Our sales people need something they can put on a counter and let visitors play with: a small mobile robot that parks at its own charging station and charges there without contact. It shows off our 1 kW contactless charger at fairs and in customers' labs, and we'd build 25 sets a year. Under remote control it has to drive ahead at 0.3 m/s or more, go sideways and turn on the spot. It carries a 4 kg sample, runs four hours on a charge and is full again in an hour and a half; it needn't draw the whole kilowatt. People will also drive it on the hall floor, which can be 1 mm out of flat under it. It mustn't fall off its stand, but I don't want a fence in the view. It needs a stop button.

The set, with the robot at any point of its run, stays within 1.1 x 0.5 m of table (mains lead aside) and under 25 kg. It's used indoors on 230 V, 1,100 W at most. Visitors will grab it, so a 100 N pull on the station mustn't bend anything. I'd like to stay under €6,000 a set, with first-year tooling spread over the sets.

The charger's electronics and outlines are frozen, but we make the enclosures for these sets ourselves. The pads are 160 mm across and 19 mm thick, held by M4 screws 75.2 mm from the centre. They work 0 to 20 mm apart, best under 12, and up to 20 mm off centre. Beside the robot pad, keep metal 15 mm from its rim; its back is shielded, so metal may touch it there. The transmitter box is 280 x 192 x 60 mm with four M4 screws on 125 x 180 mm. The receiver box is 168 x 82 x 28 mm and passes 20 W into whatever it sits on. The two ends talk by 2.4 GHz radio, so that needs a way out of the robot.

## Design

## What the counter and the charger ask

I budget 11 kg for the robot, so 15 kg laden. At 0.36 m/s it reaches the dock with ½ × 15 × 0.36² = 0.97 J. A 100 N pull at the top edge of the pad or the transmitter box, 211 mm up, puts 21 N·m into the foot of a post. The charger bears 20 mm of offset, so a stand that leaves the robot about 10 mm each side, and the rest to stop in, suits it.

## Choices that set the layout

| Question | Taken | Rejected, and why |
|---|---|---|
| Going sideways | Four mecanum wheels, four motors | Four steered wheels: four more motors of 0.42 kg add 1.7 kg and their cost. Two driven wheels with castors can't go sideways |
| Setting the pads' gap | Buffers under the robot meet a bar on the stand | Buffers at pad height: 720 N × 131 mm = 94 N·m on the post, or 3.8 kN in one M5 bolt |
| Uneven floor | Front wheels on leaves cut in the base plate | A pivoting front axle: a beam and bearings more |
| Body | Welded aluminium sheet | A thermoformed shell: a tool to pay off over 25 sets |
| Stand | Aluminium sheet | Steel: at 2 mm its 1.3 litres of metal weigh 10 kg instead of 3.5 |

The stand is folded from 2 mm sheet, as 3 mm would add 1.7 kg and could take the set over 25 kg. Pulled lengthwise, its top sees at the doubler's edge 21 N·m × 725 / 900 = 17 N·m, even if the end walls alone held it. Over 200 × 2² / 6 = 133 mm³ that is about 127 MPa, under the 193 MPa yield. A laden wheel runs 38 mm from the side wall: 50 N × 38 mm on a strip 100 mm wide, or 67 mm³, is about 28 MPa.

## Wheels that keep their grip

Each wheel is 76 mm across, with ten rollers at 45 degrees. A roller carries 18.5 degrees to each side where 18 would just meet its neighbour.

To gain 1 m/s² against 5% rolling drag takes 15 + 7 = 22 N, or 22 × 0.038 / 4 = 0.21 N·m a wheel. The 36 mm gear motors give 1.5 N·m at 90 rpm, which is 0.36 m/s. Lightly loaded they'd reach 110 rpm, or 0.44 m/s, so the controller must hold them to 90. A laden rear wheel bears about 50 N, 25 mm outboard of its bearing: 1.3 N·m. A double-row 3801 bearing in the motor mount takes that, rather than the gearbox.

Each front mount hangs on a leaf 46 mm wide. With a rigid root it would give 42 N/mm at the wheel. The plate behind gives as well, so I expect about 20 N/mm. The wheel housing stops the leaf's edge after 2 mm. Even with a rigid root that takes 125 N at the wheel, and 125 × 81.5 / 69 mm³ = 148 MPa, under the sheet's 193 MPa yield.

## Stopping 7 mm short of the other pad

Two rubber buffers, 160 mm apart, square the robot against the bar. At 360 N each they stop it in about 2 × 0.97 J / 720 N = 2.7 mm. The bumper sees 720 N × 50 mm = 36 N·m, or 135 MPa across its row of nut holes.

The bar is 12 mm high. The front motors pass over it, and with the leaves at their stops I estimate their tails at 13.7 mm. A range sensor slows the robot for the last 20 mm.

## No fence, no fall

Four range sensors watch spots on the stand outside the wheels. The spots lie 51 mm beyond the axles. I allow sensor and controller 50 ms to react, in which the robot runs 18 mm, so stopping a wheel's middle at the edge takes 0.36² / (2 × 0.033) = 2.0 m/s². Sideways the lead is only 28.5 mm, so I limit corner speed there to 100 mm/s.

The spots also keep the pads in line. They lie 10 mm inside the stand's long edges, so with its beams true the robot stops at most 10 + 0.1 × 50 + 0.1² / (2 × 2.0) × 1000 = 17.5 mm off centre. With spots 19 mm inside it would reach 26.5 mm, and the charger bears 20.

## A metal body round a field and two radios

The nose between the side walls is ABS. The nearest metal beside the pad is then the deck and the base plate, 16 mm from its rim; the pad's bracket lies behind its shielded back. An aluminium shell screens radio, so the deck has an acrylic window, with both antennas 28 mm under it. Visitors also see inside.

The receiver box sits on the base plate: 20 W over 0.18 m² at 8 W/m²K is about 14 K.

The load plate is screwed to the deck through a ring. People will lift the robot by it, so a channel under the deck spreads that pull.

## Twenty-five of each, but a thousand rollers

A casting tool for the transmitter box, assumed at €25,000, would add €1,000 to each first-year set. I mill the box instead. Only the rollers, 40 a set, justify moulds.

| Pieces | Material | Process and what it asks |
|---|---|---|
| Stand, base plate, deck, walls | 5052-H32, 2 to 3 mm | Laser and brake; clinch nuts where sheet is too thin to tap |
| Posts, dock bar | 6061-T6 flat bar | Sawn to length, drilled and tapped |
| Transmitter housing and lid, motor mounts | 6061-T6 | Milled; inside corners to suit the cutter |
| Hubs | 303 hexagon bar | Turned; the hexagon drives the wheel |
| Wheel bodies, sensor holders, receiver cover | PA12 | Powder printed; angled lugs need no slides |
| Rollers | TPU on PA6 | Moulded, overmoulded |
| Roller pins | 42CrMo4 | Turned, knurled, hardened |
| Pad covers | Flame-retardant polycarbonate | Milled |
| Front wall, window | ABS, acrylic | Laser-cut |

Bought: gear motors, bearings, battery, range sensors, antennas, litz wire, ferrite, switches, connectors and cables.

## Power, wiring and getting back in

The battery is 25.6 V, 10 Ah, and charges at 10 A. The stop button opens two relays in series in the motor supply. Motor and sensor cables run under the base plate and come up through three grommets. Collars in slots take the pull on the pad cables.

Drives, wheels, battery, boards and pad go onto the base plate first. The shell comes down 3 mm ahead, then slides back so that its panel laps the pad's rim. Eight screws from below hold it. For service, three plugs free it, and the antennas stay on the chassis. On the station, the posts are bolted through a 5 mm doubler, then the pad and the transmitter box are hung on them.

## Check against the brief

| Target | Verdict |
|---|---|
| 0.3 m/s ahead | Met: 0.36 m/s |
| Sideways, turning | Met on the floor by the wheel layout; on the stand there is room for only about 10 mm and 2 degrees |
| 4 kg sample | Met: at the plate's rear rim it tips with 4.4 N·m, against about 11 N·m from the robot's weight |
| Four hours | To be tested: 256 Wh allows 64 W on average |
| Full in 1.5 h | To be tested: 10 Ah at 10 A is one hour, plus the tail of the charge |
| Floor 1 mm out | To be tested with the leaf's real stiffness |
| Not falling off | To be tested |
| Stop button | Met: in the rear wall. As it cuts the motors' supply, how far the robot then rolls must be tested near an edge |
| 1.1 x 0.5 m | Met without the clamps: 1.06 x 0.44 m, with the robot's rear wheels stopped at the stand's very edge and the pad cable's arc; the clamps must keep within what is left |
| 25 kg | Not shown: without the clamps 20.2 kg by budget, but the robot may come out 2 kg heavier, and the stand with its pad 1 to 2 kg, so 23.2 to 24.2 kg. That leaves 25 − 24.2 = 0.8 kg for the clamps in the heavier case. The set must be weighed |
| 230 V, 1,100 W | To be tested; the robot itself takes about 290 W |
| 100 N pull | Missed until clamps hold the stand: it tips at about 50 N. Bending is to be tested with the stand held; the post sees 19 MPa, the stand's sheet about 127 MPa |
| Pads under 12 mm apart, 20 mm offset | Gap met: 7 mm docked, or 10 mm once the dock bar is moved. Offset not shown: 10 mm where the edge sensors act, 5 mm in the reaction time and 2.5 mm of braking make 17.5 mm, but each degree that a beam is out can add 1.9 mm. The spots and the 50 ms must be measured, and holders that are out shimmed |
| Metal 15 mm off, beside the pad | Met: 16 mm |
| Radio | To be tested for range |
| €6,000 | Not costed, which must be done before release; milled boxes, cut sheet and printed wheels serve it |

Weak spots I accept, except the tipping and the touching pads, which stay open:
- In a full-speed hit the nose dips, and I estimate that it uses 4.6 of the 5 mm of air ahead of its panel. The stand's top also bows under the laden robot and leans the other pad toward it, by up to about 1 mm, so the two may touch.
- The robot's pieces add up nearer to 13 kg than to my 11 kg budget. Laden, it then brings 1.1 J to the dock, and the buffers give 2.7 × √(1.1 / 0.97) = 2.9 mm at about 770 N. With the dip and the bow that takes 4.6 + 0.2 + 1 = 5.8 mm, more than the air ahead of the panel. The dock bar must move 3 mm toward the robot, which leaves 10 mm between the docked pads.
- The motors clear the dock bar by only 1.7 mm.
- The robot's pad cable bends to about 52 mm radius.
- Backed off, the robot's body overhangs the stand by 70 mm, and by 130 mm if it stops only at the very edge.
- With the robot off the stand, a sideways pull of 100 N tips the station before it bends anything: 100 N × 306 mm above the table is 31 N·m, and the budgeted 9.2 kg on feet 192 mm from the middle holds only about 17 N·m. Pulled lengthwise, away from the robot, it holds about 15 N·m, as most of its weight stands at that end. Clamps must hold the stand at two opposite edges of the counter, clear of the wheels and sized for the whole 31 N·m as the stand is so light. At one edge alone they'd have hardly any lever against a pull toward it, so both edges must be free. Still to be worked out are how deep and thick the counters are, and where the clamps grip: the top is clear of the wheels only beside the posts, and there they'd have hardly any lever against the lengthwise pull.
- At a full kilowatt the transmitter may keep up to 80 W. Over 0.28 m² at 6 W/m²K that is 48 K, too warm for a hand, though this battery never asks for it.

The model that follows has no clamps yet, and its dock bar is not yet moved. I won't release it until the clamps are worked out and added and the bar is moved.

design.py (build123d, millimetres) builds the pieces and their assembly, and ends with product, the parts list, where each made piece names the folder of its shop programs. Its other words: bodies: what moves as one, the first standing still; joins: how the copies of a body hold; joints: a tree, each at 0 in the pose drawn; stops: copies that meet at the end of a range; cables: drawn only; order: each copy with the way it comes from, and how far; show: about six seconds of the product at work; carries: the load of its use; yearly: how many are made in a year; spec: the ratings, loads, sizes and flows of such a product; drives: what moves each axis; tools: tool points with their payload. Part 1 of 3:

FILE: design.py
"""Wireless charging demonstrator: a mobile robot on mecanum wheels and its charging station, on one plinth."""
import math

from build123d import *


# ---- sheet metal and screws
THIN, THIN_R = 2, 2  # sheet and its inside bend radius
THICK, THICK_R = 3, 4
EDGE_BREAK = 0.3  # cut metal edges that a hand meets are broken by this before coating; small pieces are tumbled
CLEAR = {2.5: 2.9, 3: 3.4, 4: 4.5, 5: 5.5}  # clearance holes
PITCH = {2.5: 0.45, 3: 0.5, 4: 0.7, 5: 0.8}
CORE = {2.5: 2.05, 3: 2.5, 4: 3.3, 5: 4.2}  # tap drills
SINK = 2.24  # head of ISO 10642, in diameters
RUN_OUT = 3  # drilled depth under a blind thread
CLINCH_HOLE, CLINCH_BODY = {3: 4.2, 4: 5.4}, {3: (6.3, 1.5), 4: (7.9, 2)}  # self-clinching nuts: sheet is too thin to tap
STANDOFF_HOLE, STANDOFF_L = 4.2, 10
STUD_D, STUD_L = 4, 10  # self-clinching stud
INSERT_HOLE, INSERT_L = 3.5, 4
TAPPING_D, TAPPING_PILOT = 2.9, 2.3  # thread-forming screws in nylon

# ---- plinth; all heights further down count from its top
PLINTH_L, PLINTH_W, PLINTH_H, PLINTH_X = 900, 420, 95, 75
PLINTH_RETURN = 30  # flange that carries the feet
PLINTH_GAP = 0.3  # its walls meet corner to corner, which leaves both outer edges free for the cutter
FOOT_D, FOOT_H = 20, 8
FEET = [(x, s * (PLINTH_W / 2 - 18)) for x in (-400, 0, 400) for s in (-1, 1)]
DOUBLER_L, DOUBLER_W, DOUBLER_T, DOUBLER_X = 130, 200, 5, 415
HOLDER_AT = (433, 155)

# ---- body
BODY_L, BODY_W, BODY_LOW, BODY_TOP, CORNER = 530, 376, 38, 230, 32
DECK_EDGE = 2
WALL_TOP = BODY_TOP - THICK
NOSE_W = 220  # plastic front wall: keeps aluminium 15 mm and more from the pad's rim
ARCH_R = 47
WINDOW_REAR, WINDOW_FRONT, WINDOW_W, WINDOW_CUT = 115, 227, 292, 40
PANE_LAP, TAPE_T = 10, 1
VENT_X, VENT_Z, VENT_L, VENT_H, VENT_T = -10, 173, 120, 40, 1.5
SLOTS, SLOT_PITCH, SLOT_W, SLOT_H = 10, 9.6, 4, 27
VENT_LAP = 5  # plate and filter overlap the wall's opening by this
PANEL_W, PANEL_H, PANEL_HOLE = 250, 166, 150
PLATE_X, PLATE_D = -88, 315
SPACER_D, SPACER_BORE, SPACER_T, SPACER_CIRCLE = 200, 160, 8, 180
STIFFENER_L, STIFFENER_W, STIFFENER_H = 360, 60, 20
SWITCH_Y, SWITCH_Z, MAIN_HOLE, STOP_HOLE = 70, 185, (22.2, 28.8), 16.3  # in the rear wall, with room for the paint
HOUSING_L, HOUSING_TOP, HOUSING_Y, HOUSING_FOOT = 106, 88, 151.5, 20
HOUSING_GAP = 2  # under its back wall, which is the stop of a sprung wheel
HOUSING_NUT_X, HOUSING_NUT_Y, SHELL_HOLE = 65, 171, 5.5  # wide holes in the base plate take up the welded shell's scatter

# ---- two-pole main switch
ROCKER_SWITCH_L = 31  # rim length, in front of the panel
ROCKER_SWITCH_W = 25  # rim width
ROCKER_SWITCH_RIM = 2.2  # rim thickness
ROCKER_SWITCH_CUT_L = 28.5  # cut-out length
ROCKER_SWITCH_CUT_W = 22  # cut-out width
ROCKER_SWITCH_PANEL_MIN = 0.8  # thinnest panel
ROCKER_SWITCH_PANEL_MAX = 3  # thickest panel
ROCKER_SWITCH_DEPTH = 17  # body depth behind the panel's front, without the tabs
ROCKER_SWITCH_TILT = 8  # tilt of the rocker to either side
ROCKER_SWITCH_TAB_W = 6.3  # width of the push-on tabs
ROCKER_SWITCH_TAB_L = 9  # length of the tabs
ROCKER_SWITCH_TABS = [[0, -5.5], [0, 5.5], [10, -5.5], [10, 5.5]]  # tabs' places, x and y

# ---- wheels
WHEEL_R, WHEEL_W, WHEELBASE, TRACK = 38, 32, 270, 343
WHEEL_CLOCK = 10
ROLLERS, ROLLER_ANGLE, ROLLER_R = 10, 45, 6.75
ROLLER_CIRCLE = WHEEL_R - ROLLER_R
HARD_R = WHEEL_R - 1  # the lugs keep inside this and the core rims within 0.2 of it, so that only the tyres touch the floor
ROLLER_SWEEP = 18.5  # half the turn that one roller carries; 18 would leave no overlap
TYRE_L, CORE_L, CORE_D, CORE_RIM = 32, 34, 6.5, 7.2
PIN_D, PIN_L, PIN_KNURL, CORE_BORE, LUG_HOLE = 3, 40, 2.5, 3.1, 2.95
LUG_R, LUG_T, LUG_GAP = 3, 3, 0.25
DRUM_D, RIM_D, RIM_T = 44, 56, 3.5
RIM_BEVEL = 1  # on the inner edge of each rim, which the ends of the tyres pass
CAP_D, CAP_T, CAP_SUNK, CAP_RIM, CAP_BOSS, CAP_DISH, CAP_FLOOR = 44, 3.5, 1, 36, 12, 1, 0.8
SPOKES, SPOKE_W, SPOKE_SWIRL, SPOKE_R = 6, 4, 3, 1.1
HUB_AF, HUB_L, HUB_PLAY = 17, 35.4, 0.3
HUB_COLLAR, HUB_HEX, HUB_SET, HUB_BORE, HUB_THREAD = 14, 9.4, 13.4, 18, 10

# ---- drives
MOTOR_Y = 139  # face of the gearbox
GEARBOX_D, GEARBOX_L, MOTOR_D, MOTOR_L, ENCODER_L = 36, 39.5, 35.8, 57, 14
SHAFT_D, SHAFT_L, SHAFT_FLAT, SHAFT_FLAT_L = 8, 20, 7, 15
PILOT_D, PILOT_H, MOTOR_CIRCLE, MOTOR_THREAD = 22, 2.5, 28, 7
MOTOR_PLUG = (0, -7, -GEARBOX_L - MOTOR_L - ENCODER_L - 4.5)
BEARING_BORE, BEARING_D, BEARING_W = 12, 21, 7  # 3801: its two angular rows take the moment of the overhung wheel
SHIM_BORE, SHIM_T = 16, 1  # DIN 988: backs the outer ring against the gearbox's pilot
MOUNT_W, MOUNT_UP, MOUNT_DOWN, MOUNT_T, MOUNT_R = 44, 22, 20, 12, 10
MOUNT_PILOT, PILOT_PLAY, MOUNT_LIP, MOUNT_SCREW_X, MOUNT_THREAD = 3.6, 0.05, 19, 16, 9
HUB_Y = MOTOR_Y + MOUNT_PILOT

# ---- chassis
BASE_LOW = WHEEL_R + MOUNT_UP
BASE_TOP = BASE_LOW + THICK
BASE_GAP, SHELL_SHIFT = 1, 3  # the shell comes down this far ahead, then slides back over the pad
WHEEL_NOTCH, PAD_NOTCH_W, PAD_NOTCH_X = 88, 136, 238
LEAF_W, LEAF_ROOT, LEAF_SLOT = 46, 90, 4  # each front wheel hangs on a leaf of the base plate, about 20 N/mm, so that all four keep their grip
GROMMETS, GROMMET_HOLE, GROMMET_BORE = [(-97, 0), (25, 0), (25, 40)], 16, 12
BATTERY_X, BATTERY_L, BATTERY_W, BATTERY_H = -175, 115, 170, 75
BATTERY_SOCKET_Y, BATTERY_SOCKET_Z = -55, 58
FUSE_HOLDER_AT, FUSE_HOLDER_L, FUSE_HOLDER_W, FUSE_HOLDER_H, FUSE_TAB = (-97, -105), 30, 12, 28, 13
TRAY_W, TRAY_H, STRAP_W, STRAP_PAD, FOAM_T = 226, 25, 60, 4, 6
STRAP_HOLES = [(x, y) for x in (-18, 18) for y in (-103, 103)]
BRACKET_W, BRACKET_TOP, BRACKET_FOOT, BRACKET_TONGUE, BRACKET_RELIEF = 170, 214, 42, 44, 6
BRACKET_SLOTS, BRACKET_SLOT_L = [(-27, y) for y in (-70, -45, 45, 70)], 10
CLIP_AT, CLIP_D, CLIP_W, CLIP_T, CLIP_GRIP, CLIP_REACH = (20, 122), 12, 10, 1.2, 2.6, 14  # takes the pull of the receiver's three leads
PAD_CLIP_AT, PAD_CLIP_H = (190, -141), 40  # on a pillar; keeps the pad's cable inboard of the wheel housing, which comes down past it
BOARD_T, BOARD_HOLE = 1.6, 3.2
CONTROL_X, CONTROL_L, CONTROL_W = -35, 90, 150
CONTROL_HOLES = [(x, y) for x in (-39, 39) for y in (-69, 0, 69)]
CONTROL_PLUGS = {"rear right": (-39, -24), "rear left": (-39, 24), "front right": (39, -24), "front left": (39, 24),
                 "battery": (-39, -59), "battery pole": (-27.5, -67), "charge": (-39, -43.5), "charge pole": (-27.5, -47), "stop": (24, -68), "charger": (22, 68),
                 "rear right edge": (-39, 43), "rear left edge": (-39, 56), "front right edge": (39, -56), "front left edge": (39, 56), "dock": (39, 43), "antenna": (-12, 70)}

# ---- antennas: the shell screens both radios, so each has its own under the front edge of the window
ANTENNA_L, ANTENNA_W, ANTENNA_T, ANTENNA_SUNK, ANTENNA_PLAY = 40, 8, 0.8, 0.5, 0.3
ANTENNAS = [(-27, y) for y in (-45, 45)]  # the charger's and the remote control's: end to end, about a quarter wave behind the pad's bracket
SHELF_L, SHELF_W, SHELF_T, SHELF_Z = 136, 33, 3, 195
SHELF_LEG, SHELF_LEG_H, SHELF_SCREW_DROP, SHELF_PEG_DROP, SHELF_PEG_PLAY = 10, 20, 5, 15, 0.4
SHELF_LEGS = [s * (SHELF_L - SHELF_LEG) / 2 for s in (-1, 1)]
COAX_D, PIGTAIL_D, COAX_NOTCH_L, COAX_NOTCH_W = 1.13, 0.81, 6, 2
SMA_D, SMA_PITCH, SMA_L, SMA_AF, SMA_HEX, SMA_FERRULE = 6.35, 0.706, 11, 8, 2, 5  # RP-SMA bulkhead socket, 1/4-36 UNS
SMA_Z, SMA_SUNK, SMA_PLAY = 18, 0.8, 0.35

# ---- range sensors under the base plate: one outside each wheel watches the plinth's edge, the fifth the dock's target
SENSOR_L, SENSOR_W, SENSOR_H, SENSOR_SCREWS, SENSOR_EAR, SENSOR_PLUG = 29.5, 13, 13.5, 37, 1.5, (0, -12.5, 3)
SENSOR_EMITTER, SENSOR_DETECTOR, SENSOR_LENS = -10.25, 9.45, 6  # GP2Y0A41SK0F: the beam leaves beside the middle
SEAT_L, SEAT_W, SEAT_SCREWS, SEAT_THREAD = 46, 16, 16, 8
EDGE_DROP, EDGE_TILT, EDGE_AIM = 11, 50, 25  # the beam leans from the upright, and is turned toward its own axle
EDGE_SPOT = (186, 200)  # where it meets the plinth: the four spots enclose all four treads, however the vehicle is turned
DOCK_SENSOR_X, DOCK_DROP = 205, 32

# ---- charging pads
PAD_D, PAD_T, PAD_Z, PAD_EDGE = 160, 19, 131, 2
PAD_ROOM, PAD_SKIN = 134, 3
POCKET_R, POCKET_W, POCKET_IN, POCKET_FLOOR, POCKETS = 75.2, 18, 70, 5, (90, 180, 270)
SLEEVE_D, SLEEVE_BORE, SLEEVE_L, SLEEVE_HOLE = 6, 4.2, 4, 6.4  # stands 1 over the pocket's floor: the screw clamps the plate, not the cover
PAD_SCREW_R, PAD_SCREWS = 73.5, (18, 72, 162, 198, 288, 342)
RELIEF_D, RELIEF_IN, RELIEF_OUT, PAD_CABLE = 14, 8, 10, 10
COLLAR_T, COLLAR_LAP, RELIEF_PLAY = 4, 4, 0.2  # a relief's collar lies in a slot and takes the cable's pull
FERRITES, FERRITE_L, FERRITE_W, FERRITE_T, FERRITE_R = 8, 44, 14, 6, 42
COIL_IN, PAD_COIL, PRIMARY_COIL = 21, (5, 6, 7), (2.8, 3, 14)  # wire, pitch and turns in the vehicle and in the station
SHEET_D, SHEET_T, PRIMARY_SHEET_T, SHEET_SLOT = PAD_ROOM - 0.1, 3, 5, 8  # heat-conducting sheet between ferrite and coil
THERMISTOR_AT, THERMISTOR_T = (2, -6), 3  # against the skin, inside the first turn
PAD_EARTH_AT = (46, 7)  # used in the station's pad only
TUNER_L, TUNER_W, TUNER_T = 20, 24, 5.5  # the coil's series capacitor, in the middle of the ferrite bars
RECEIVER_PAD_X = BODY_L / 2 - PAD_T

# ---- receiver box
RX_L, RX_W, RX_H, RX_AT = 168, 82, 28, (80, 0)
RX_FLOOR, RX_BOSS, RX_WALL, RX_NOTCH, RX_R = 4, 3, 2.5, 19, 3
RX_HOLES = [(x, y) for x in (-74.5, 74.5) for y in (-31, 31)]
RX_COVER_SCREWS = [(x, y) for x in (-70, 70) for y in (-16.5, 16.5)]
RX_LEADS, RX_LEAD_D, RX_LEADS_W = (-6.5, 0, 6.5), 5.5, 22
RX_BOARD_L, RX_BOARD_W = 122, 74
RX_BOARD_HOLES = [(x, y) for x in (-56, 56) for y in (-32, 32)]
RX_PLUGS = {"coil a": (50, 10), "coil b": (50, -10), "thermistor": (56.5, 0), "plus": (-54, 15), "minus": (-54, -15), "signal": (-56, 0), "antenna": (-34.3, -29.5)}
RX_COOL, RX_COOL_X = (44, 64), 12
RX_SUPPORTS, SUPPORT_D = [(-49, 0), (49, 0)], 6  # back the board up under its terminals
BOSS_D = 8

# ---- station
POST_L, POST_W, POST_H, POST_CAP = 30, 15, 213, 5
PAD_POST_X, BOX_POST_X = 386, 445
POST_BOLT_X, POST_BOLT_THREAD, POST_THREAD = 8, 14, 10
PEG_X, PEG_D, PEG_L = 8, 4, 3
BOX_L, BOX_H, BOX_T, BOX_Z, BOX_R = 280, 192, 60, 115, 6
BOX_HOLE_X, BOX_HOLE_Y, CHANNEL_W, CHANNEL_EDGE, BOX_FOOT = 62.5, 90, 12, 2, 12
FIN_H, FIN_T, FIN_R = 20, 2.5, 18
FINS = sorted(s * x for s in (-1, 1) for x in [*(5.8 + 11.6 * k for k in range(5)), *(137.75 - 14 * k for k in range(5))])
FOOT_IN, FOOT_OUT, FOOT_Y, FOOT_R = 5.8 + 4 * 11.6 - FIN_T / 2, 71.5, 78, 4.5
LID_T, LID_EDGE = 6, 2
LID_RECESS, RECESS_L, RECESS_W, RECESS_X = 3, 180, 150, 30
GASKET_T, GASKET_W, GROOVE, GROOVE_W, GASKET_LINE = 2, 2.5, 1.6, 4, 1.5  # 60 Shore A, squeezed by a fifth: 3.5 kN, of 12 that the screws give
BOX_RIM = BOX_T - LID_T
BOX_WALL, BOX_FLOOR, BOX_BOSS, BOX_INSIDE_R, LID_BOSS_R, LID_THREAD = 5, 4, 5, 6.5, 7, 8
BOX_SWELL, BOSS_THREAD, BOSS_RUN_OUT = 13, 5.4, 1.6  # the board's, earth and inlet threads are all blind
LID_SCREWS = [*((x, y) for x in (-133.5, -44, 44, 133.5) for y in (-89.5, 89.5)), (-133.5, 0), (133.5, 0)]
HATCH_AT, HATCH_L, HATCH_H, HATCH_R, HATCH_SCREW_Y, RADIO_L, RADIO_H = (-98, -6), 54, 76, 6, 32, 36, 48
LAMP_AT, LAMP_W, LAMP_H = (-98, 56), 6, 26
PORT_Y, PORT_Z = 58, 37  # button and gland above, mains inlet below
BUTTON_D, BUTTON_HOLE, INLET_HOLE, INLET_FLANGE, INLET_SCREWS, INLET_T = 12, 12.3, 20, 31, 24, 2
INLET_SEAL, INLET_GAP, INLET_THREAD = 1, 0.8, 6
GLAND_D, GLAND_PITCH = 16, 1.5
TX_BOARD_L, TX_BOARD_W = 210, 146
TX_BOARD_HOLES = [(x, y) for x in (-99, -10, 99) for y in (-67, 67)]
TX_PLUGS = {"mains": (-95, -46), "button": (-97, 28), "coil": (95, 50), "thermistor": (83, 66)}
FUSE_AT, FUSE_PEG = (-74, -56), 2.7
TX_COOL, TX_COOL_AT, TX_COOL_R = (46, 116), (27, -4), 6  # the floor rises under the power parts
TX_CLAMPS, CLAMP_BOSS = [(24, -69), (3, -14), (41, 49)], 7  # three more screws hold the board down on this pedestal
TX_FILL, TX_FILL_AT, TX_GAP = (42, 98), (29, -13), 1  # gap filler between the insulator and the power parts' copper
FILM_T, FILM_LAP, FILM_PLAY = 0.5, 3, 0.5  # insulation under the board and over it
MAINS_FILM, MAINS_FILM_AT = (54, 44), (-91, -53)  # over the mains terminal and the fuse
CHOKE_AT, TRANSFORMER_AT, WOUND_H, LID_COOL = (80, -39), (82, 8), 22, (40, 84)  # the two tallest parts, which the lid cools
EARTH_AT, EARTH_BOSS, BOND_AT, TAG_T, TOOTHED_T = (-114, -26), 10, (114, -26), 1, 0.8  # M4 for the mains' earth, M3 for the pad's
LID_EARTH_AT = (-114, 26)  # the lid's own boss, and over it a stud whose head the hatch covers

# ---- travel on the plinth
DOCK_GAP, BACK_OFF, STEER = 7, 180, 2
DOCK = PAD_POST_X - POST_L / 2 - PAD_T - BODY_L / 2 - DOCK_GAP

# ---- dock: two buffers under the vehicle meet a bar on the plinth, which squares the vehicle and sets the gap
BUMPER_X, BUMPER_W, BUMPER_FOOT, BUMPER_LOW = -34, 200, 44, 5
BUMPER_NUTS = [(-16, y) for y in (-85, -30, 30, 85)]
BUFFER_L, BUFFER_H, BUFFER_T, BUFFER_Y = 40, 10, 8, 80  # 60 Shore A; with the bumper they stop the laden vehicle from full speed in 3 mm
DOCK_STOP_H = 12  # the front motors dip as their wheels spring, and pass over it with the leaves at their stops
DOCK_STOP_L, DOCK_STOP_X, DOCK_STOP_HOLES = 240, DOCK + BUMPER_X + BUFFER_T + POST_L / 2, [(0, y) for y in (-100, 0, 100)]
TARGET_W, TARGET_LOW, TARGET_TOP = 70, 14, 48  # under the station's pad; wider than the dock sensor's beam can stray

UP, DOWN = (Align.CENTER, Align.CENTER, Align.MIN), (Align.CENTER, Align.CENTER, Align.MAX)


# ======== shared sketches and features
def polar(r, angle):
    return r * math.cos(math.radians(angle)), r * math.sin(math.radians(angle))


def bent(plane, middle, thickness, radius):
    """Section of a bent sheet, from the corners of its middle line."""
    with BuildSketch() as section:
        with BuildLine():
            FilletPolyline(*middle, radius=radius + thickness / 2)
        trace(line_width=thickness)
    return plane * section.sketch


def blind_thread(d, depth, run_out=RUN_OUT):
    """A tapped hole at each active location, with the drill's run-out under it."""
    Cylinder(d / 2, depth, align=DOWN, mode=Mode.SUBTRACT)
    Cylinder(CORE[d] / 2, depth + run_out, align=DOWN, mode=Mode.SUBTRACT)


def sunk_hole(d, depth):
    """A clearance hole at each active location, countersunk for ISO 10642."""
    Cylinder(CLEAR[d] / 2, depth, align=DOWN, mode=Mode.SUBTRACT)
    Cone(CLEAR[d] / 2, SINK * d / 2, (SINK * d - CLEAR[d]) / 2, align=DOWN, mode=Mode.SUBTRACT)


def body_outline(inset, radius):
    with BuildSketch() as outline:
        Rectangle(BODY_L - 2 * inset, BODY_W - 2 * inset)
        chamfer(outline.vertices(), CORNER - inset * (2 - math.sqrt(2)))
        if radius:
            fillet(outline.vertices(), radius)
    return outline.sketch


def window_outline(lap):
    with BuildSketch() as outline:
        with Locations(((WINDOW_REAR + WINDOW_FRONT) / 2, 0)):
            Rectangle(WINDOW_FRONT - WINDOW_REAR + 2 * lap, WINDOW_W + 2 * lap)
        chamfer(outline.vertices().group_by(Axis.X)[-1], WINDOW_CUT + lap * (2 - math.sqrt(2)))
        fillet(outline.vertices(), 1.5)
    return outline.sketch


def box_outline():
    """The transmitter box from the lid's side, with the four channels for its mounting screws."""
    with BuildSketch() as outline:
        RectangleRounded(BOX_L, BOX_H, BOX_R)
        with GridLocations(2 * BOX_HOLE_X, 2 * BOX_HOLE_Y + CHANNEL_W, 2, 2):
            SlotCenterToCenter(CHANNEL_W, CHANNEL_W, rotation=90, mode=Mode.SUBTRACT)
        fillet([v for v in outline.vertices() if abs(v.X) < BOX_HOLE_X + CHANNEL_W and abs(v.Y) > BOX_H / 2 - 0.01], CHANNEL_EDGE)
    return outline.sketch


def box_room():
    """The room inside the transmitter box: its wall swells round the channels, the lid's screws and the mains inlet."""
    half_l, half_h, reach = BOX_L / 2 - BOX_WALL, BOX_H / 2 - BOX_WALL, CHANNEL_W / 2 + BOX_WALL
    rib_in, rib_out = LID_SCREWS[4][0] - LID_BOSS_R, BOX_HOLE_X + reach
    with BuildSketch() as room:
        Rectangle(2 * half_l, 2 * half_h)
        with GridLocations(rib_in + rib_out, 2 * half_h, 2, 2):
            Rectangle(rib_out - rib_in, 2 * (half_h - BOX_HOLE_Y + reach + 2), mode=Mode.SUBTRACT)
        with Locations(*[(x * half_l, y * half_h) for x in (-1, 1) for y in (-1, 0, 1)]):
            Rectangle(2 * BOX_SWELL, 2 * BOX_SWELL, mode=Mode.SUBTRACT)
        with Locations((-half_l, -half_h)):
            Rectangle(2 * BOX_SWELL, 2 * (half_h - PORT_Y + INLET_SCREWS / 2 + LID_BOSS_R), mode=Mode.SUBTRACT)
        fillet(room.vertices(), BOX_INSIDE_R - 0.1)
    return room.sketch


def receiver_outline(inset):
    with BuildSketch() as outline:
        Rectangle(RX_L - 2 * inset, RX_W - 2 * inset)
        with GridLocations(RX_L, RX_W, 2, 2):
            Rectangle(2 * (RX_NOTCH + inset), 2 * (RX_NOTCH + inset), mode=Mode.SUBTRACT)
        fillet(outline.vertices(), RX_R - inset / 2)
    return outline.sketch


def circuit_board(length, width, holes):
    with BuildPart() as board:
        with BuildSketch():
            Rectangle(length, width)
            with Locations(*holes):
                Circle(BOARD_HOLE / 2, mode=Mode.SUBTRACT)
        extrude(amount=BOARD_T)
    return board.part


# ======== shell; origin in the middle of the vehicle, level with the plinth
def make_deck():
    with BuildPart() as deck:
        with BuildSketch(Plane.XY.offset(WALL_TOP)):
            add(body_outline(0, THIN + THIN_R))
        extrude(amount=THICK)
        fillet(deck.edges().group_by(Axis.Z)[-1], DECK_EDGE)
        with BuildSketch(Plane.XY.offset(WALL_TOP)):
            add(window_outline(0))
            with Locations((PLATE_X, 0)):
                with PolarLocations(SPACER_CIRCLE / 2, 4):
                    Circle(CLEAR[4] / 2)
        extrude(amount=THICK, mode=Mode.SUBTRACT)
    return deck.part


def side_wall(side, switch_hole):
    """Half of the wall, from the plastic nose round to the middle of the rear; side is -1 on the right."""
    x, y, cut = (BODY_L - THIN) / 2, (BODY_W - THIN) / 2, CORNER - THIN / 2 * (2 - math.sqrt(2))
    middle = [(x, NOSE_W / 2), (x, y - cut), (x - cut, y), (cut - x, y), (-x, y - cut), (-x, 0)]
    with BuildPart() as wall:
        extrude(bent(Plane.XY.offset(BODY_LOW), [(u, side * v) for u, v in middle], THIN, THIN_R), WALL_TOP - BODY_LOW, dir=(0, 0, 1))
        with BuildSketch(Plane.XZ.offset(-side * y)):
            with Locations((-WHEELBASE / 2, WHEEL_R), (WHEELBASE / 2, WHEEL_R)):
                Circle(ARCH_R)
            with Locations((VENT_X, VENT_Z)):
                RectangleRounded(VENT_L - 4 * VENT_LAP, VENT_H - 2 * VENT_LAP, 2)
        extrude(amount=THIN, both=True, mode=Mode.SUBTRACT)
        with BuildSketch(Plane.YZ.offset(-x)):
            with Locations((side * SWITCH_Y, SWITCH_Z)):
                add(switch_hole)
        extrude(amount=THIN, both=True, mode=Mode.SUBTRACT)
    return wall.part


def make_right_wall():
    return side_wall(-1, Circle(STOP_HOLE / 2))


def make_left_wall():
    return side_wall(1, Rectangle(*MAIN_HOLE))


def make_wheel_housing():
    """Covers a wheel from inside, and its feet take the screws of the base plate. Origin under the axle, open toward +y."""
    x, top, low = (HOUSING_L - THIN) / 2, HOUSING_TOP - THIN / 2, BASE_TOP + THIN / 2
    toe, start = HOUSING_L / 2 + HOUSING_FOOT, HOUSING_Y + THIN + THIN_R + 1
    hat = [(-toe, low), (-x, low), (-x, top), (x, top), (x, low), (toe, low)]
    back = [(HOUSING_Y + THIN / 2, BASE_TOP + HOUSING_GAP), (HOUSING_Y + THIN / 2, top), (start + 1, top)]
    with BuildPart() as housing:
        extrude(bent(Plane.XZ.offset(-start), hat, THIN, THIN_R), BODY_W / 2 - THIN - start, dir=(0, 1, 0))
        extrude(bent(Plane.YZ, back, THIN, THIN_R), HOUSING_L / 2 - THIN - THIN_R - 1, both=True)
        with Locations((-HOUSING_NUT_X, HOUSING_NUT_Y, BASE_TOP), (HOUSING_NUT_X, HOUSING_NUT_Y, BASE_TOP)):
            Cylinder(CLINCH_HOLE[4] / 2, THIN, align=UP, mode=Mode.SUBTRACT)
    return housing.part


def make_front_wall():
    """Origin on the pad's axis."""
    with BuildPart() as wall:
        with BuildSketch():
            with Locations((0, (BODY_LOW + WALL_TOP) / 2 - PAD_Z)):
                Rectangle(NOSE_W - 0.4, WALL_TOP - BODY_LOW)
            Circle(PAD_D / 2 + 1, mode=Mode.SUBTRACT)
        extrude(amount=THIN)
    return wall.part


def make_end_panel():
    with BuildPart() as panel:
        with BuildSketch():
            RectangleRounded(PANEL_W, PANEL_H, 2)
            Circle(PANEL_HOLE / 2, mode=Mode.SUBTRACT)
        extrude(amount=THIN)
    return panel.part


def make_window():
    with BuildPart() as pane:
        extrude(window_outline(PANE_LAP), THICK)
    return pane.part


def make_window_tape():
    with BuildPart() as tape:  # elastic, so that acrylic and aluminium may grow apart
        with BuildSketch():
            add(window_outline(PANE_LAP))
            add(window_outline(1), mode=Mode.SUBTRACT)
        extrude(amount=TAPE_T)
    return tape.part


def make_vent_plate():
    with BuildPart() as plate:
        with BuildSketch():
            RectangleRounded(VENT_L, VENT_H, 1)
            with GridLocations(SLOT_PITCH, 0, SLOTS, 1):
                SlotOverall(SLOT_H, SLOT_W, rotation=90, mode=Mode.SUBTRACT)
        extrude(amount=VENT_T)
    return plate.part


def make_vent_filter():
    with BuildPart() as mat:  # open-cell foam
        Box(VENT_L - 2 * VENT_LAP, VENT_H, THICK, align=UP)
    return mat.part


def make_load_plate():
    with BuildPart() as plate:
        Cylinder(PLATE_D / 2, THICK, align=UP)
    return plate.part


def make_plate_spacer():
    with BuildPart() as ring:
        with BuildSketch():
            Circle(SPACER_D / 2)
            Circle(SPACER_BORE / 2, mode=Mode.SUBTRACT)
            with PolarLocations(SPACER_CIRCLE / 2, 4):
                Circle(4 / 2, mode=Mode.SUBTRACT)  # M4
        extrude(amount=SPACER_T)
    return ring.part


def make_deck_stiffener():
    x, top = (STIFFENER_W - THIN) / 2, -THIN / 2
    with BuildPart() as channel:
        extrude(bent(Plane.XZ, [(-x, -STIFFENER_H), (-x, top), (x, top), (x, -STIFFENER_H)], THIN, THIN_R), STIFFENER_L / 2, both=True)
        with GridLocations(0, SPACER_CIRCLE, 1, 2):
            Cylinder(CLEAR[4] / 2, THIN, align=DOWN, mode=Mode.SUBTRACT)
    return channel.part


# ======== chassis
def edge_seat(u, v):
    """x, y and turn of the holder whose beam falls on the spot at that corner."""
    turn = 90 - 90 * v + u * v * EDGE_AIM
    ahead, aside = polar((BASE_LOW - EDGE_DROP) * math.tan(math.radians(EDGE_TILT)), turn + 90), polar(SENSOR_EMITTER, turn)
    return u * EDGE_SPOT[0] - ahead[0] + aside[0], v * EDGE_SPOT[1] - ahead[1] + aside[1], turn


CORNERS = {"front right": (1, -1), "front left": (1, 1), "rear right": (-1, -1), "rear left": (-1, 1)}
SENSOR_SEATS = {**{f"{corner} edge": edge_seat(u, v) for corner, (u, v) in CORNERS.items()}, "dock": (DOCK_SENSOR_X, SENSOR_EMITTER, 270)}  # its beam is on the centre line
BUMPER_SCREWS = [(BUMPER_X + x, y) for x, y in BUMPER_NUTS]
MOUNT_SCREWS = [(u * WHEELBASE / 2 + s * MOUNT_SCREW_X, v * (MOTOR_Y + MOUNT_T / 2)) for u, v in CORNERS.values() for s in (-1, 1)]
SHELL_SCREWS = [(u * WHEELBASE / 2 + s * HOUSING_NUT_X, v * HOUSING_NUT_Y) for u, v in CORNERS.values() for s in (-1, 1)]
STRAP_SCREWS = [(BATTERY_X + x, y) for x, y in STRAP_HOLES]
BRACKET_SCREWS = [(RECEIVER_PAD_X + x, y) for x, y in BRACKET_SLOTS]
RECEIVER_SCREWS = [(RX_AT[0] + y, RX_AT[1] - x) for x, y in RX_HOLES]
PILLAR_AT, FUSE_SCREW = (PAD_CLIP_AT[0], PAD_CLIP_AT[1] + CLIP_REACH), (FUSE_HOLDER_AT[0] + FUSE_TAB, FUSE_HOLDER_AT[1])
HOLDER_SCREWS = [(x + u, y + v) for x, y, turn in SENSOR_SEATS.values() for u, v in (polar(s * SEAT_SCREWS / 2, turn) for s in (-1, 1))]
BASE_NUTS = [*STRAP_SCREWS, *BRACKET_SCREWS, *RECEIVER_SCREWS, (CLIP_AT[0], CLIP_AT[1] + CLIP_REACH), PILLAR_AT, FUSE_SCREW]
BRACKET_NUTS = [(-x, PAD_Z - BASE_TOP + y) for x, y in (polar(POCKET_R, a) for a in POCKETS)]
STANDOFFS = [(CONTROL_X + x, y) for x, y in CONTROL_HOLES]


def make_base_plate():
    with BuildPart() as base:
        with BuildSketch() as plan:
            add(body_outline(THIN + BASE_GAP, 0))
            with Locations((SHELL_SHIFT, 0)):
                add(body_outline(THIN + BASE_GAP, 0), mode=Mode.INTERSECT)
            with GridLocations(WHEELBASE, BODY_W, 2, 2):
                Rectangle(WHEEL_NOTCH, BODY_W - 2 * (HOUSING_Y + THIN), mode=Mode.SUBTRACT)
            with Locations((BODY_L / 2, 0)):
                Rectangle(BODY_L - 2 * PAD_NOTCH_X, PAD_NOTCH_W, mode=Mode.SUBTRACT)
            fillet(plan.vertices(), 3)
            with Locations((WHEELBASE / 2, 0)):
                with GridLocations(LEAF_W + LEAF_SLOT, BODY_W, 2, 2):
                    SlotOverall(BODY_W - 2 * LEAF_ROOT, LEAF_SLOT, rotation=90, mode=Mode.SUBTRACT)
            for spots, d in ((MOUNT_SCREWS + BUMPER_SCREWS, CLEAR[4]), (SHELL_SCREWS, SHELL_HOLE), (BASE_NUTS, CLINCH_HOLE[4]), (STANDOFFS, STANDOFF_HOLE), (GROMMETS, GROMMET_HOLE), (HOLDER_SCREWS, CLEAR[3])):
                with Locations(*spots):
                    Circle(d / 2, mode=Mode.SUBTRACT)
        extrude(amount=THICK)
    return base.part


def make_battery_tray():
    x, low = BATTERY_L / 2 + 0.5 + THIN / 2 + THIN_R, THIN / 2
    with BuildPart() as tray:
        extrude(bent(Plane.XZ, [(-x, TRAY_H), (-x, low), (x, low), (x, TRAY_H)], THIN, THIN_R), TRAY_W / 2, both=True)
        with Locations(*STRAP_HOLES):
            Cylinder(CLEAR[4] / 2, THIN, align=UP, mode=Mode.SUBTRACT)
    return tray.part


def make_battery_strap():
    y, low, top = BATTERY_W / 2 + 0.5 + THIN / 2, THIN / 2, BATTERY_H + STRAP_PAD + THIN / 2
    hat = [(-TRAY_W / 2, low), (-y, low), (-y, top), (y, top), (y, low), (TRAY_W / 2, low)]
    with BuildPart() as strap:
        extrude(bent(Plane.YZ, hat, THIN, THIN_R), STRAP_W / 2, both=True)
        with Locations(*STRAP_HOLES):
            Cylinder(CLEAR[4] / 2, THIN, align=UP, mode=Mode.SUBTRACT)
    return strap.part


def make_battery_pad():
    with BuildPart() as pad:  # foam; the strap squeezes it by a third
        Box(STRAP_W, BATTERY_W - 20, FOAM_T, align=UP)
    return pad.part


def make_pad_bracket():
    """Origin under the back of the pad, on the base plate. The slots set how far the pad stands forward."""
    x, low, centre = -THICK / 2, THICK / 2, PAD_Z - BASE_TOP
    with BuildPart() as bracket:
        extrude(bent(Plane.XZ, [(-BRACKET_FOOT, low), (x, low), (x, BRACKET_TOP - BASE_TOP)], THICK, THICK_R), BRACKET_W / 2, both=True)
        Box(2 * BRACKET_FOOT, BRACKET_TONGUE + 2 * BRACKET_RELIEF, 2 * (THICK + THICK_R + 3), mode=Mode.SUBTRACT)
        with BuildSketch(Plane.YZ):  # tongue for the pad's lowest screw
            with Locations((0, centre - PAD_D / 4 - 3)):
                RectangleRounded(BRACKET_TONGUE, PAD_D / 2, 4)
        extrude(amount=-THICK)
        fillet(bracket.edges().filter_by(Axis.X).group_by(Axis.Z)[-1], 45)
        with BuildSketch(Plane.YZ):
            with Locations(*BRACKET_NUTS):
                Circle(CLINCH_HOLE[4] / 2)
            for drop, d in ((SHELF_SCREW_DROP, CLEAR[3]), (SHELF_PEG_DROP, PEG_D)):
                with Locations(*[(y, SHELF_Z - BASE_TOP - drop) for y in SHELF_LEGS]):
                    Circle(d / 2)
        extrude(amount=-THICK, mode=Mode.SUBTRACT)
        with BuildSketch():
            with Locations(*BRACKET_SLOTS):
                SlotOverall(BRACKET_SLOT_L, CLEAR[4])
        extrude(amount=THICK, mode=Mode.SUBTRACT)
    return bracket.part


def make_antenna_shelf():
    """Origin on the back of the pad's bracket, level with the shelf's top. The bracket closes the notches over the leads."""
    hung = (Align.MAX, Align.CENTER, Align.MAX)
    with BuildPart() as shelf:
        Box(SHELF_W, SHELF_L, SHELF_T, align=hung)
        fillet(shelf.edges().filter_by(Axis.Z).group_by(Axis.X)[0], 2)
        with Locations(*[(0, y) for y in SHELF_LEGS]):
            Box(SHELF_LEG, SHELF_LEG, SHELF_LEG_H, align=hung)
        fillet(shelf.edges().filter_by(Axis.Y).group_by(Axis.X)[1].group_by(Axis.Z)[-1], SHELF_LEG)
        with Locations(*[Location((0, y, -SHELF_PEG_DROP), (0, 90, 0)) for y in SHELF_LEGS]):
            Cylinder((PEG_D - SHELF_PEG_PLAY) / 2, THICK - 0.5, align=UP)
        chamfer(shelf.edges().group_by(Axis.X)[-1], 0.5)
        with Locations(*[Location((0, y, -SHELF_SCREW_DROP), (0, 90, 0)) for y in SHELF_LEGS]):
            Cylinder(TAPPING_PILOT / 2, SEAT_THREAD, align=DOWN, mode=Mode.SUBTRACT)
        with Locations(*ANTENNAS):
            Box(ANTENNA_W + 2 * ANTENNA_PLAY, ANTENNA_L + 2 * ANTENNA_PLAY, ANTENNA_SUNK, align=DOWN, mode=Mode.SUBTRACT)
        with BuildSketch():
            with Locations(*[(0, y) for _, y in ANTENNAS]):
                SlotOverall(2 * COAX_NOTCH_L, COAX_NOTCH_W)
        extrude(amount=-SHELF_T, mode=Mode.SUBTRACT)
    return shelf.part


def make_bumper():
    """Origin on the underside of the base plate, over the face that carries the buffers."""
    middle = -THICK / 2
    with BuildPart() as bumper:
        extrude(bent(Plane.XZ, [(-BUMPER_FOOT, middle), (middle, middle), (middle, BUMPER_LOW - BASE_LOW)], THICK, THICK_R), BUMPER_W / 2, both=True)
        with Locations(*BUMPER_NUTS):
            Cylinder(CLINCH_HOLE[4] / 2, THICK, align=DOWN, mode=Mode.SUBTRACT)
    return bumper.part


def make_buffer():
    with BuildPart() as buffer:
        with BuildSketch():
            RectangleRounded(BUFFER_L, BUFFER_H, 1)
        extrude(amount=BUFFER_T)
    return buffer.part


def make_controller_board():
    return circuit_board(CONTROL_L, CONTROL_W, CONTROL_HOLES)


EDGE_SEAT, DOCK_SEAT = Location((0, 0, -EDGE_DROP), (EDGE_TILT - 180, 0, 180)), Location((0, SEAT_W / 2, -DOCK_DROP), (-90, 0, 0))


def sensor_holder(seat):
    """Origin under the base plate; the sensor looks along the seat's z."""
    with BuildPart() as holder:
        Box(SEAT_L, SEAT_W, SEAT_W / 2 - seat.position.Z, align=DOWN)
        fillet(holder.edges().filter_by(Axis.Z), 1)
        split(bisect_by=Plane(seat), keep=Keep.BOTTOM)
        with Locations(*GridLocations(SEAT_SCREWS, 0, 2, 1), *[seat * spot for spot in GridLocations(SENSOR_SCREWS, 0, 2, 1)]):
            Cylinder(TAPPING_PILOT / 2, SEAT_THREAD, align=DOWN, mode=Mode.SUBTRACT)
    return holder.part


def make_edge_holder():
    return sensor_holder(EDGE_SEAT)


def make_dock_holder():
    return sensor_holder(DOCK_SEAT)


# ======== wheel joint; z runs outward along the axle
def make_motor_mount():
    with BuildPart() as mount:
        with BuildSketch() as plan:
            with Locations((0, (MOUNT_UP - MOUNT_DOWN) / 2)):
                Rectangle(MOUNT_W, MOUNT_UP + MOUNT_DOWN)
            fillet(plan.vertices().group_by(Axis.Y)[0], MOUNT_R)
            Circle(MOUNT_LIP / 2, mode=Mode.SUBTRACT)
            with PolarLocations(MOTOR_CIRCLE / 2, 4, 45):
                Circle(CLEAR[3] / 2, mode=Mode.SUBTRACT)
        extrude(amount=MOUNT_T)
        Cylinder((PILOT_D + PILOT_PLAY) / 2, MOUNT_PILOT, align=UP, mode=Mode.SUBTRACT)  # slip fit on the gearbox's pilot
        Cylinder(BEARING_D / 2, MOUNT_PILOT + BEARING_W, align=UP, mode=Mode.SUBTRACT)  # seat of the 3801 bearing
        Cone((PILOT_D + PILOT_PLAY) / 2 + 0.3, (PILOT_D + PILOT_PLAY) / 2, 0.3, align=UP, mode=Mode.SUBTRACT)
        with Locations((0, 0, MOUNT_PILOT)):
            Cone(BEARING_D / 2 + 0.3, BEARING_D / 2, 0.3, align=UP, mode=Mode.SUBTRACT)
        with Locations(*[Location((s * MOUNT_SCREW_X, MOUNT_UP, MOUNT_T / 2), (-90, 0, 0)) for s in (-1, 1)]):
            blind_thread(4, MOUNT_THREAD)
    return mount.part


def make_hub():
    journal, collar, corner = BEARING_BORE / 2, HUB_COLLAR / 2, HUB_AF / math.sqrt(3)
    with BuildPart() as hub:
        with BuildSketch(Plane.XZ):
            Polygon((SHAFT_D / 2 + 0.4, 0), (journal - 0.4, 0), (journal, 0.4), (journal, BEARING_W), (collar, BEARING_W), (collar, HUB_HEX),
                    (HUB_AF / 2, HUB_HEX), (corner + 0.2, HUB_HEX + 1.5), (corner + 0.2, HUB_L - 1.5), (HUB_AF / 2, HUB_L),
                    (2, HUB_L), (2, HUB_L - HUB_THREAD), (CORE[4] / 2, HUB_L - HUB_THREAD), (CORE[4] / 2, HUB_BORE + 2),
                    (SHAFT_D / 2 - 0.1, HUB_BORE + 0.65), (SHAFT_D / 2 - 0.1, HUB_BORE), (SHAFT_D / 2, HUB_BORE), (SHAFT_D / 2, 0.4), align=None)
        revolve(axis=Axis.Z)
        with BuildSketch():
            RegularPolygon(HUB_AF / 2, 6, major_radius=False, rotation=30)
        extrude(amount=HUB_L, mode=Mode.INTERSECT)
        with Locations(Location((0, 0, HUB_SET), (0, 90, 0))):
            Cylinder(4 / 2, HUB_AF, align=UP, mode=Mode.SUBTRACT)  # M4 set screw, on the shaft's flat
    return hub.part


def roller_places(hand):
    """Middle and axis of each roller on a wheel; hand is 1 for a left-hand wheel."""
    return [Rot(Z=(k + 0.5) * 360 / ROLLERS) * Pos(X=ROLLER_CIRCLE) * Rot(X=hand * ROLLER_ANGLE) for k in range(ROLLERS)]


def wheel_body(hand):
    lugs = [Plane(place * Pos(Z=end * (CORE_L / 2 + LUG_GAP + LUG_T / 2))) for place in roller_places(hand) for end in (-1, 1)]
    reach = ROLLER_CIRCLE - DRUM_D / 2 + 4
    with BuildPart() as wheel:
        Cylinder(DRUM_D / 2, WHEEL_W)
        with Locations((0, 0, (WHEEL_W - RIM_T) / 2), (0, 0, (RIM_T - WHEEL_W) / 2)):
            Cylinder(RIM_D / 2, RIM_T)
        chamfer(wheel.edges().filter_by(GeomType.CIRCLE).group_by(SortBy.RADIUS)[-1].sort_by(Axis.Z)[1:-1], RIM_BEVEL)
        with BuildSketch(*lugs):
            with Locations((-reach / 2, 0)):
                SlotCenterToCenter(reach, 2 * LUG_R)
            Circle(LUG_HOLE / 2, mode=Mode.SUBTRACT)
        extrude(amount=LUG_T / 2, both=True)
        Cylinder(HARD_R, WHEEL_W, mode=Mode.INTERSECT)
        with BuildSketch(Plane.XY.offset(-WHEEL_W / 2)):  # socket for the hub's hexagon
            RegularPolygon((HUB_AF + HUB_PLAY) / 2, 6, major_radius=False, rotation=30)
        extrude(amount=HUB_Y + HUB_L - (TRACK - WHEEL_W) / 2, mode=Mode.SUBTRACT)
        with Locations((0, 0, -WHEEL_W / 2)):
            Cone(HUB_AF / 2 + 2, HUB_AF / 2, 2, align=UP, mode=Mode.SUBTRACT)
        with Locations((0, 0, WHEEL_W / 2)):
            Cylinder(CAP_D / 2 + 0.2, CAP_SUNK, align=DOWN, mode=Mode.SUBTRACT)
        Cylinder(CLEAR[4] / 2, WHEEL_W, mode=Mode.SUBTRACT)
    return wheel.part


def make_left_hand_wheel():
    return wheel_body(1)


def make_right_hand_wheel():
    return wheel_body(-1)


def tyre_end_radius():
    """Where a roller ends, its outline still lies on the wheel's circle."""
    turn, lean = math.radians(ROLLER_SWEEP), math.radians(ROLLER_ANGLE)
    return round(math.hypot(1, math.cos(lean) * math.tan(turn)) * (WHEEL_R * math.cos(turn) - ROLLER_CIRCLE), 2)


def make_roller_tyre():
    end = tyre_end_radius()
    with BuildPart() as tyre:
        with BuildSketch(Plane.XZ):
            with BuildLine():
                ThreePointArc((end, -TYRE_L / 2), (ROLLER_R, 0), (end, TYRE_L / 2))
                Polyline((end, TYRE_L / 2), (CORE_D / 2, TYRE_L / 2), (CORE_D / 2, -TYRE_L / 2), (end, -TYRE_L / 2))
            make_face()
        revolve(axis=Axis.Z)
    return tyre.part


def make_roller_core():
    with BuildPart() as core:
        Cylinder(CORE_RIM / 2, CORE_L)
        Cylinder(CORE_RIM, TYRE_L, mode=Mode.SUBTRACT)
        Cylinder(CORE_D / 2, CORE_L)
        Cylinder(CORE_BORE / 2, CORE_L, mode=Mode.SUBTRACT)
    return core.part


def make_roller_pin():
    """Hardened. It goes in chamfer first; the knurl on its other end bites into the lug."""
    with BuildPart() as pin:
        Cylinder(PIN_D / 2, PIN_L, align=UP)
        chamfer(pin.edges().sort_by(Axis.Z)[0], 0.3)
    return pin.part


def cap_pockets():
    """The pockets between the hub cap's swirled spokes."""
    with BuildSketch() as pockets:
        Circle(CAP_RIM / 2 - 1)
        Circle(CAP_BOSS / 2 + 1, mode=Mode.SUBTRACT)
        with PolarLocations(0, SPOKES):
            with Locations((CAP_RIM / 4, SPOKE_SWIRL)):
                Rectangle(CAP_RIM / 2, SPOKE_W, mode=Mode.SUBTRACT)
        fillet(pockets.vertices(), SPOKE_R)
    return pockets.sketch


def make_hub_cap():
    dish = CAP_T - CAP_DISH
    with BuildPart() as cap:
        with BuildSketch(Plane.XZ):
            Polygon((0, 0), (CAP_D / 2, 0), (CAP_D / 2, CAP_T - 0.5), (CAP_D / 2 - 0.5, CAP_T), (CAP_RIM / 2, CAP_T), (CAP_RIM / 2, dish),
                    (CAP_BOSS / 2, dish), (CAP_BOSS / 2, CAP_T), (0, CAP_T), align=None)
        revolve(axis=Axis.Z)
        with BuildSketch(Plane.XY.offset(CAP_FLOOR)):
            add(cap_pockets())
        extrude(amount=CAP_T, mode=Mode.SUBTRACT)
        with Locations((0, 0, CAP_T)):
            sunk_hole(4, CAP_T)
    return cap.part


# ======== charging pads; z from the back to the face, the cable leaves along +x
def make_pad_plate():
    with BuildPart() as plate:
        Cylinder(PAD_D / 2, THIN, align=UP)
        with Locations(*[polar(POCKET_R, a) for a in POCKETS]):
            Cylinder(CLEAR[4] / 2, THIN, align=UP, mode=Mode.SUBTRACT)
        with Locations(*[Location((*polar(PAD_SCREW_R, a), 0), (180, 0, 0)) for a in PAD_SCREWS]):
            sunk_hole(2.5, THIN)
        with Locations(PAD_EARTH_AT):
            Cylinder(CLINCH_HOLE[3] / 2, THIN, align=UP, mode=Mode.SUBTRACT)
    return plate.part


def relief_notch(width):
    """Room for a strain relief and its collar, in a wall whose outside lies at x = 0."""
    with BuildSketch() as notch:
        Rectangle(4 * RELIEF_IN, width + 2 * RELIEF_PLAY)
        with Locations((COLLAR_T / 2 - RELIEF_IN, 0)):
            SlotOverall(width + 2 * (COLLAR_LAP + RELIEF_PLAY), COLLAR_T + 2 * RELIEF_PLAY, rotation=90)
    return notch.sketch


def pad_pockets():
    with BuildSketch() as pockets:
        with Locations(*[Rot(Z=a) * Pos(X=POCKET_IN + POCKET_W / 2) for a in POCKETS]):
            RectangleRounded(POCKET_W, POCKET_W, 5)
    return pockets.sketch


def make_pad_cover():
    with BuildPart() as cover:
        with Locations((0, 0, THIN)):
            Cylinder(PAD_D / 2, PAD_T - THIN, align=UP)
        fillet(cover.edges().filter_by(GeomType.CIRCLE).sort_by(Axis.Z)[-1], PAD_EDGE)
        Cylinder(PAD_ROOM / 2, PAD_T - PAD_SKIN, align=UP, mode=Mode.SUBTRACT)
        with BuildSketch(Plane.XY.offset(POCKET_FLOOR)):
            add(pad_pockets())
        extrude(amount=PAD_T, mode=Mode.SUBTRACT)
        with Locations(*[polar(POCKET_R, a) for a in POCKETS]):
            Cylinder(SLEEVE_HOLE / 2, POCKET_FLOOR, align=UP, mode=Mode.SUBTRACT)
        with Locations(*[(*polar(PAD_SCREW_R, a), THIN) for a in PAD_SCREWS]):
            Cylinder(INSERT_HOLE / 2, INSERT_L + 2, align=UP, mode=Mode.SUBTRACT)
        extrude(Pos(PAD_D / 2, 0, THIN) * relief_notch(RELIEF_D), RELIEF_D, mode=Mode.SUBTRACT)
    return cover.part

def coil_sheet(thickness):
    with BuildPart() as sheet:
        with BuildSketch():
            Circle(SHEET_D / 2)
            with Locations((SHEET_D / 2, 0)):  # way out for the coil's inner end
                SlotOverall(SHEET_D - 2 * COIL_IN + 2 * SHEET_SLOT, SHEET_SLOT, mode=Mode.SUBTRACT)
        extrude(amount=thickness)
    return sheet.part


def make_pad_sheet():
    return coil_sheet(SHEET_T)


def make_primary_sheet():
    return coil_sheet(PRIMARY_SHEET_T)


# ======== receiver box; the pad's cable enters at +x
def make_receiver_base():
    with BuildPart() as base:
        with BuildSketch():
            RectangleRounded(RX_L, RX_W, RX_R)
            with Locations(*RX_HOLES):
                Circle(CLEAR[4] / 2, mode=Mode.SUBTRACT)
        extrude(amount=RX_FLOOR)
        with Locations(*RX_BOARD_HOLES):
            Cylinder(BOSS_D / 2, RX_FLOOR + RX_BOSS, align=UP)
            Cylinder(3 / 2, RX_FLOOR + RX_BOSS, align=UP, mode=Mode.SUBTRACT)  # M3
        with Locations(*[Location((x, y, 0), (180, 0, 0)) for x, y in RX_COVER_SCREWS]):
            sunk_hole(2.5, RX_FLOOR)
    return base.part


def make_receiver_cover():
    with BuildPart() as cover:
        with BuildSketch(Plane.XY.offset(RX_FLOOR)):
            add(receiver_outline(0))
        extrude(amount=RX_H - RX_FLOOR)
        chamfer(cover.edges().group_by(Axis.Z)[-1], 1)
        extrude(receiver_outline(RX_WALL), RX_H - RX_WALL, mode=Mode.SUBTRACT)
        with Locations(*[(x, y, RX_FLOOR) for x, y in RX_COVER_SCREWS]):
            Cylinder(BOSS_D / 2, RX_H - RX_FLOOR - RX_WALL, align=UP)
        with Locations(*[(s * (RX_L - RELIEF_IN - 2 * RX_WALL) / 2, 0, RX_FLOOR) for s in (-1, 1)]):
            Box(RELIEF_IN + 1, RX_W - 2 * (RX_NOTCH + 2), RX_H - RX_FLOOR - RX_WALL, align=UP)
        with Locations(*[(x, y, RX_FLOOR) for x, y in RX_COVER_SCREWS]):
            Cylinder(INSERT_HOLE / 2, INSERT_L + 2, align=UP, mode=Mode.SUBTRACT)
        for turn, width in ((0, RELIEF_D), (180, RX_LEADS_W)):  # open to the rim: the cover goes on over the finished wiring
            extrude(Rot(Z=turn) * Pos(RX_L / 2, 0, RX_FLOOR) * relief_notch(width), RELIEF_D, mode=Mode.SUBTRACT)
        inside = Plane((0, RX_W / 2 - RX_WALL, SMA_Z), (1, 0, 0), (0, 1, 0))
        with BuildSketch(inside):  # keeps the antenna's socket from turning
            RegularPolygon((SMA_AF + SMA_PLAY) / 2, 6, major_radius=False)
        extrude(amount=SMA_SUNK, mode=Mode.SUBTRACT)
        with Locations(inside):
            Cylinder((SMA_D + SMA_PLAY) / 2, RX_WALL, align=UP, mode=Mode.SUBTRACT)
    return cover.part


def make_receiver_board():
    return circuit_board(RX_BOARD_L, RX_BOARD_W, RX_BOARD_HOLES)


# ======== transmitter box; z from the fins' tips to the lid, the mains enter at -x
def box_feet():
    """The four feet that the mounting screws pass through, each grown onto the fin beside it."""
    with BuildSketch() as feet:
        with Locations(*[(s * (FOOT_IN + FOOT_OUT) / 2, t * (FOOT_Y + BOX_H / 2) / 2) for s in (-1, 1) for t in (-1, 1)]):
            Rectangle(FOOT_OUT - FOOT_IN, BOX_H / 2 - FOOT_Y)
        with GridLocations(2 * FOOT_IN + FIN_T, 0, 2, 1):
            Rectangle(FIN_T, BOX_H)
        fillet([v for v in feet.vertices() if abs(abs(v.Y) - FOOT_Y) < 0.01 and abs(v.X) > FOOT_IN + 1], FOOT_R)
    return feet.sketch


def box_pedestal():
    """It has an ear under each of the two screws that stand beside it."""
    x, y = TX_CLAMPS[0]
    with BuildSketch() as pedestal:
        with Locations(TX_COOL_AT):
            RectangleRounded(*TX_COOL, TX_COOL_R)
        with Locations((x, y + CLAMP_BOSS)):
            SlotCenterToCenter(2 * CLAMP_BOSS, CLAMP_BOSS, rotation=90)
        with Locations(TX_CLAMPS[1]):
            Circle(CLAMP_BOSS / 2)
        left, low = (middle - size / 2 for middle, size in zip(TX_COOL_AT, TX_COOL))
        roots = [v for v in pedestal.vertices() if min(abs(v.X - left), abs(v.Y - low)) < 0.01]
        fillet([v for v in roots if any(math.dist((v.X, v.Y), spot) < 1.5 * CLAMP_BOSS for spot in TX_CLAMPS)], BOX_INSIDE_R)
    return pedestal.sketch


def make_board_insulator():
    with BuildPart() as film:  # between the live copper and the earthed pedestal
        with BuildSketch():
            add(box_pedestal())
            offset(amount=FILM_LAP)
            with Locations(*TX_CLAMPS):
                Circle((CLAMP_BOSS + FILM_PLAY) / 2, mode=Mode.SUBTRACT)
        extrude(amount=FILM_T)
    return film.part


def make_transmitter_housing():
    floor = FIN_H + BOX_FLOOR
    with BuildPart() as housing:
        with BuildSketch(*[Plane.YZ.offset(x) for x in FINS]) as fin:
            with Locations((0, FIN_H / 2)):
                Rectangle(BOX_H, FIN_H)
            fillet(fin.vertices().group_by(Axis.Y)[0], FIN_R)
        extrude(amount=FIN_T / 2, both=True)
        extrude(box_feet(), FIN_H)
        with Locations((0, 0, FIN_H)):
            Box(BOX_L, BOX_H, BOX_RIM - FIN_H, align=UP)
        with BuildSketch():
            RectangleRounded(BOX_L, BOX_H, BOX_R)
        extrude(amount=BOX_RIM, mode=Mode.INTERSECT)
        with BuildSketch(Plane.XY.offset(BOX_FOOT)):  # channels for the mounting screws
            RectangleRounded(BOX_L, BOX_H, BOX_R)
            add(box_outline(), mode=Mode.SUBTRACT)
        extrude(amount=BOX_RIM, mode=Mode.SUBTRACT)
        with GridLocations(2 * BOX_HOLE_X, 2 * BOX_HOLE_Y, 2, 2):
            Cylinder(CLEAR[4] / 2, BOX_FOOT, align=UP, mode=Mode.SUBTRACT)  # M4 on 125 x 180
        with BuildSketch(Plane.XY.offset(floor)):
            add(box_room())
        extrude(amount=BOX_RIM, mode=Mode.SUBTRACT)
        extrude(Pos(Z=floor) * box_pedestal(), BOX_BOSS - TX_GAP)
        for spots, across, d in (([*TX_BOARD_HOLES, BOND_AT], BOSS_D, 3), (TX_CLAMPS, CLAMP_BOSS, 3), ([EARTH_AT, LID_EARTH_AT], EARTH_BOSS, 4)):
            with Locations(*[(x, y, floor + BOX_BOSS) for x, y in spots]):
                Cylinder(across / 2, BOX_BOSS, align=DOWN)
                blind_thread(d, BOSS_THREAD, BOSS_RUN_OUT)
        with Locations(*[(x, y, BOX_RIM) for x, y in LID_SCREWS]):
            blind_thread(3, LID_THREAD)
        with Locations(Location((-BOX_L / 2, PORT_Y, PORT_Z), (0, -90, 0))):
            Cylinder(BUTTON_HOLE / 2, BOX_WALL, align=DOWN, mode=Mode.SUBTRACT)
        with Locations(Location((-BOX_L / 2, -PORT_Y, PORT_Z), (0, -90, 0))):
            Cylinder(INLET_HOLE / 2, BOX_WALL + BOX_SWELL, align=DOWN, mode=Mode.SUBTRACT)
            with GridLocations(INLET_SCREWS, INLET_SCREWS, 2, 2):
                blind_thread(3, INLET_THREAD)
        with Locations(Location((BOX_L / 2, PORT_Y, PORT_Z), (0, 90, 0))):
            Cylinder(GLAND_D / 2, BOX_WALL, align=DOWN, mode=Mode.SUBTRACT)  # M16 x 1.5
    return housing.part


def seal_band(width):
    """A band on the rim, round the room and inside the lid's screws."""
    with BuildSketch() as band:
        add(box_room())
        island = offset(amount=GASKET_LINE - width / 2)
        offset(amount=width)
        add(island, mode=Mode.SUBTRACT)
    return band.sketch


def make_lid_gasket():
    with BuildPart() as gasket:
        extrude(seal_band(GASKET_W), GASKET_T)
    return gasket.part


def lid_recess(play=0):
    with BuildSketch() as recess:
        with Locations((RECESS_X, 0)):
            RectangleRounded(RECESS_L - 2 * play, RECESS_W - 2 * play, 10 - play)
    return recess.sketch


def make_lid_insulator():
    with BuildPart() as film:  # between the mains parts and the earthed lid
        extrude(lid_recess(FILM_PLAY), FILM_T)
    return film.part


def make_mains_insulator():
    with BuildPart() as film:
        with BuildSketch():
            RectangleRounded(*MAINS_FILM, 3)
        extrude(amount=FILM_T)
    return film.part


HATCH_SCREWS = [(HATCH_AT[0], HATCH_AT[1] + s * HATCH_SCREW_Y) for s in (-1, 1)]


def make_transmitter_lid():
    with BuildPart() as lid:
        extrude(box_outline(), LID_T)
        fillet(lid.edges().group_by(Axis.Z)[-1], LID_EDGE)
        extrude(seal_band(GROOVE_W), GROOVE, mode=Mode.SUBTRACT)
        extrude(lid_recess(), LID_RECESS, mode=Mode.SUBTRACT)
        with BuildSketch(Plane.XY.offset(LID_T)):
            with Locations(HATCH_AT):
                RectangleRounded(HATCH_L, HATCH_H, HATCH_R)
        extrude(amount=-THIN, mode=Mode.SUBTRACT)
        with BuildSketch():
            with Locations(HATCH_AT):
                RectangleRounded(RADIO_L, RADIO_H, HATCH_R)
            with Locations(LAMP_AT):
                SlotOverall(LAMP_H, LAMP_W, rotation=90)
            with Locations(*HATCH_SCREWS):
                Circle(3 / 2)  # M3
            with Locations(LID_EARTH_AT):
                Circle(STUD_D / 2)
        extrude(amount=LID_T, mode=Mode.SUBTRACT)
        with Locations(*[(x, y, LID_T) for x, y in LID_SCREWS]):
            sunk_hole(3, LID_T)
    return lid.part
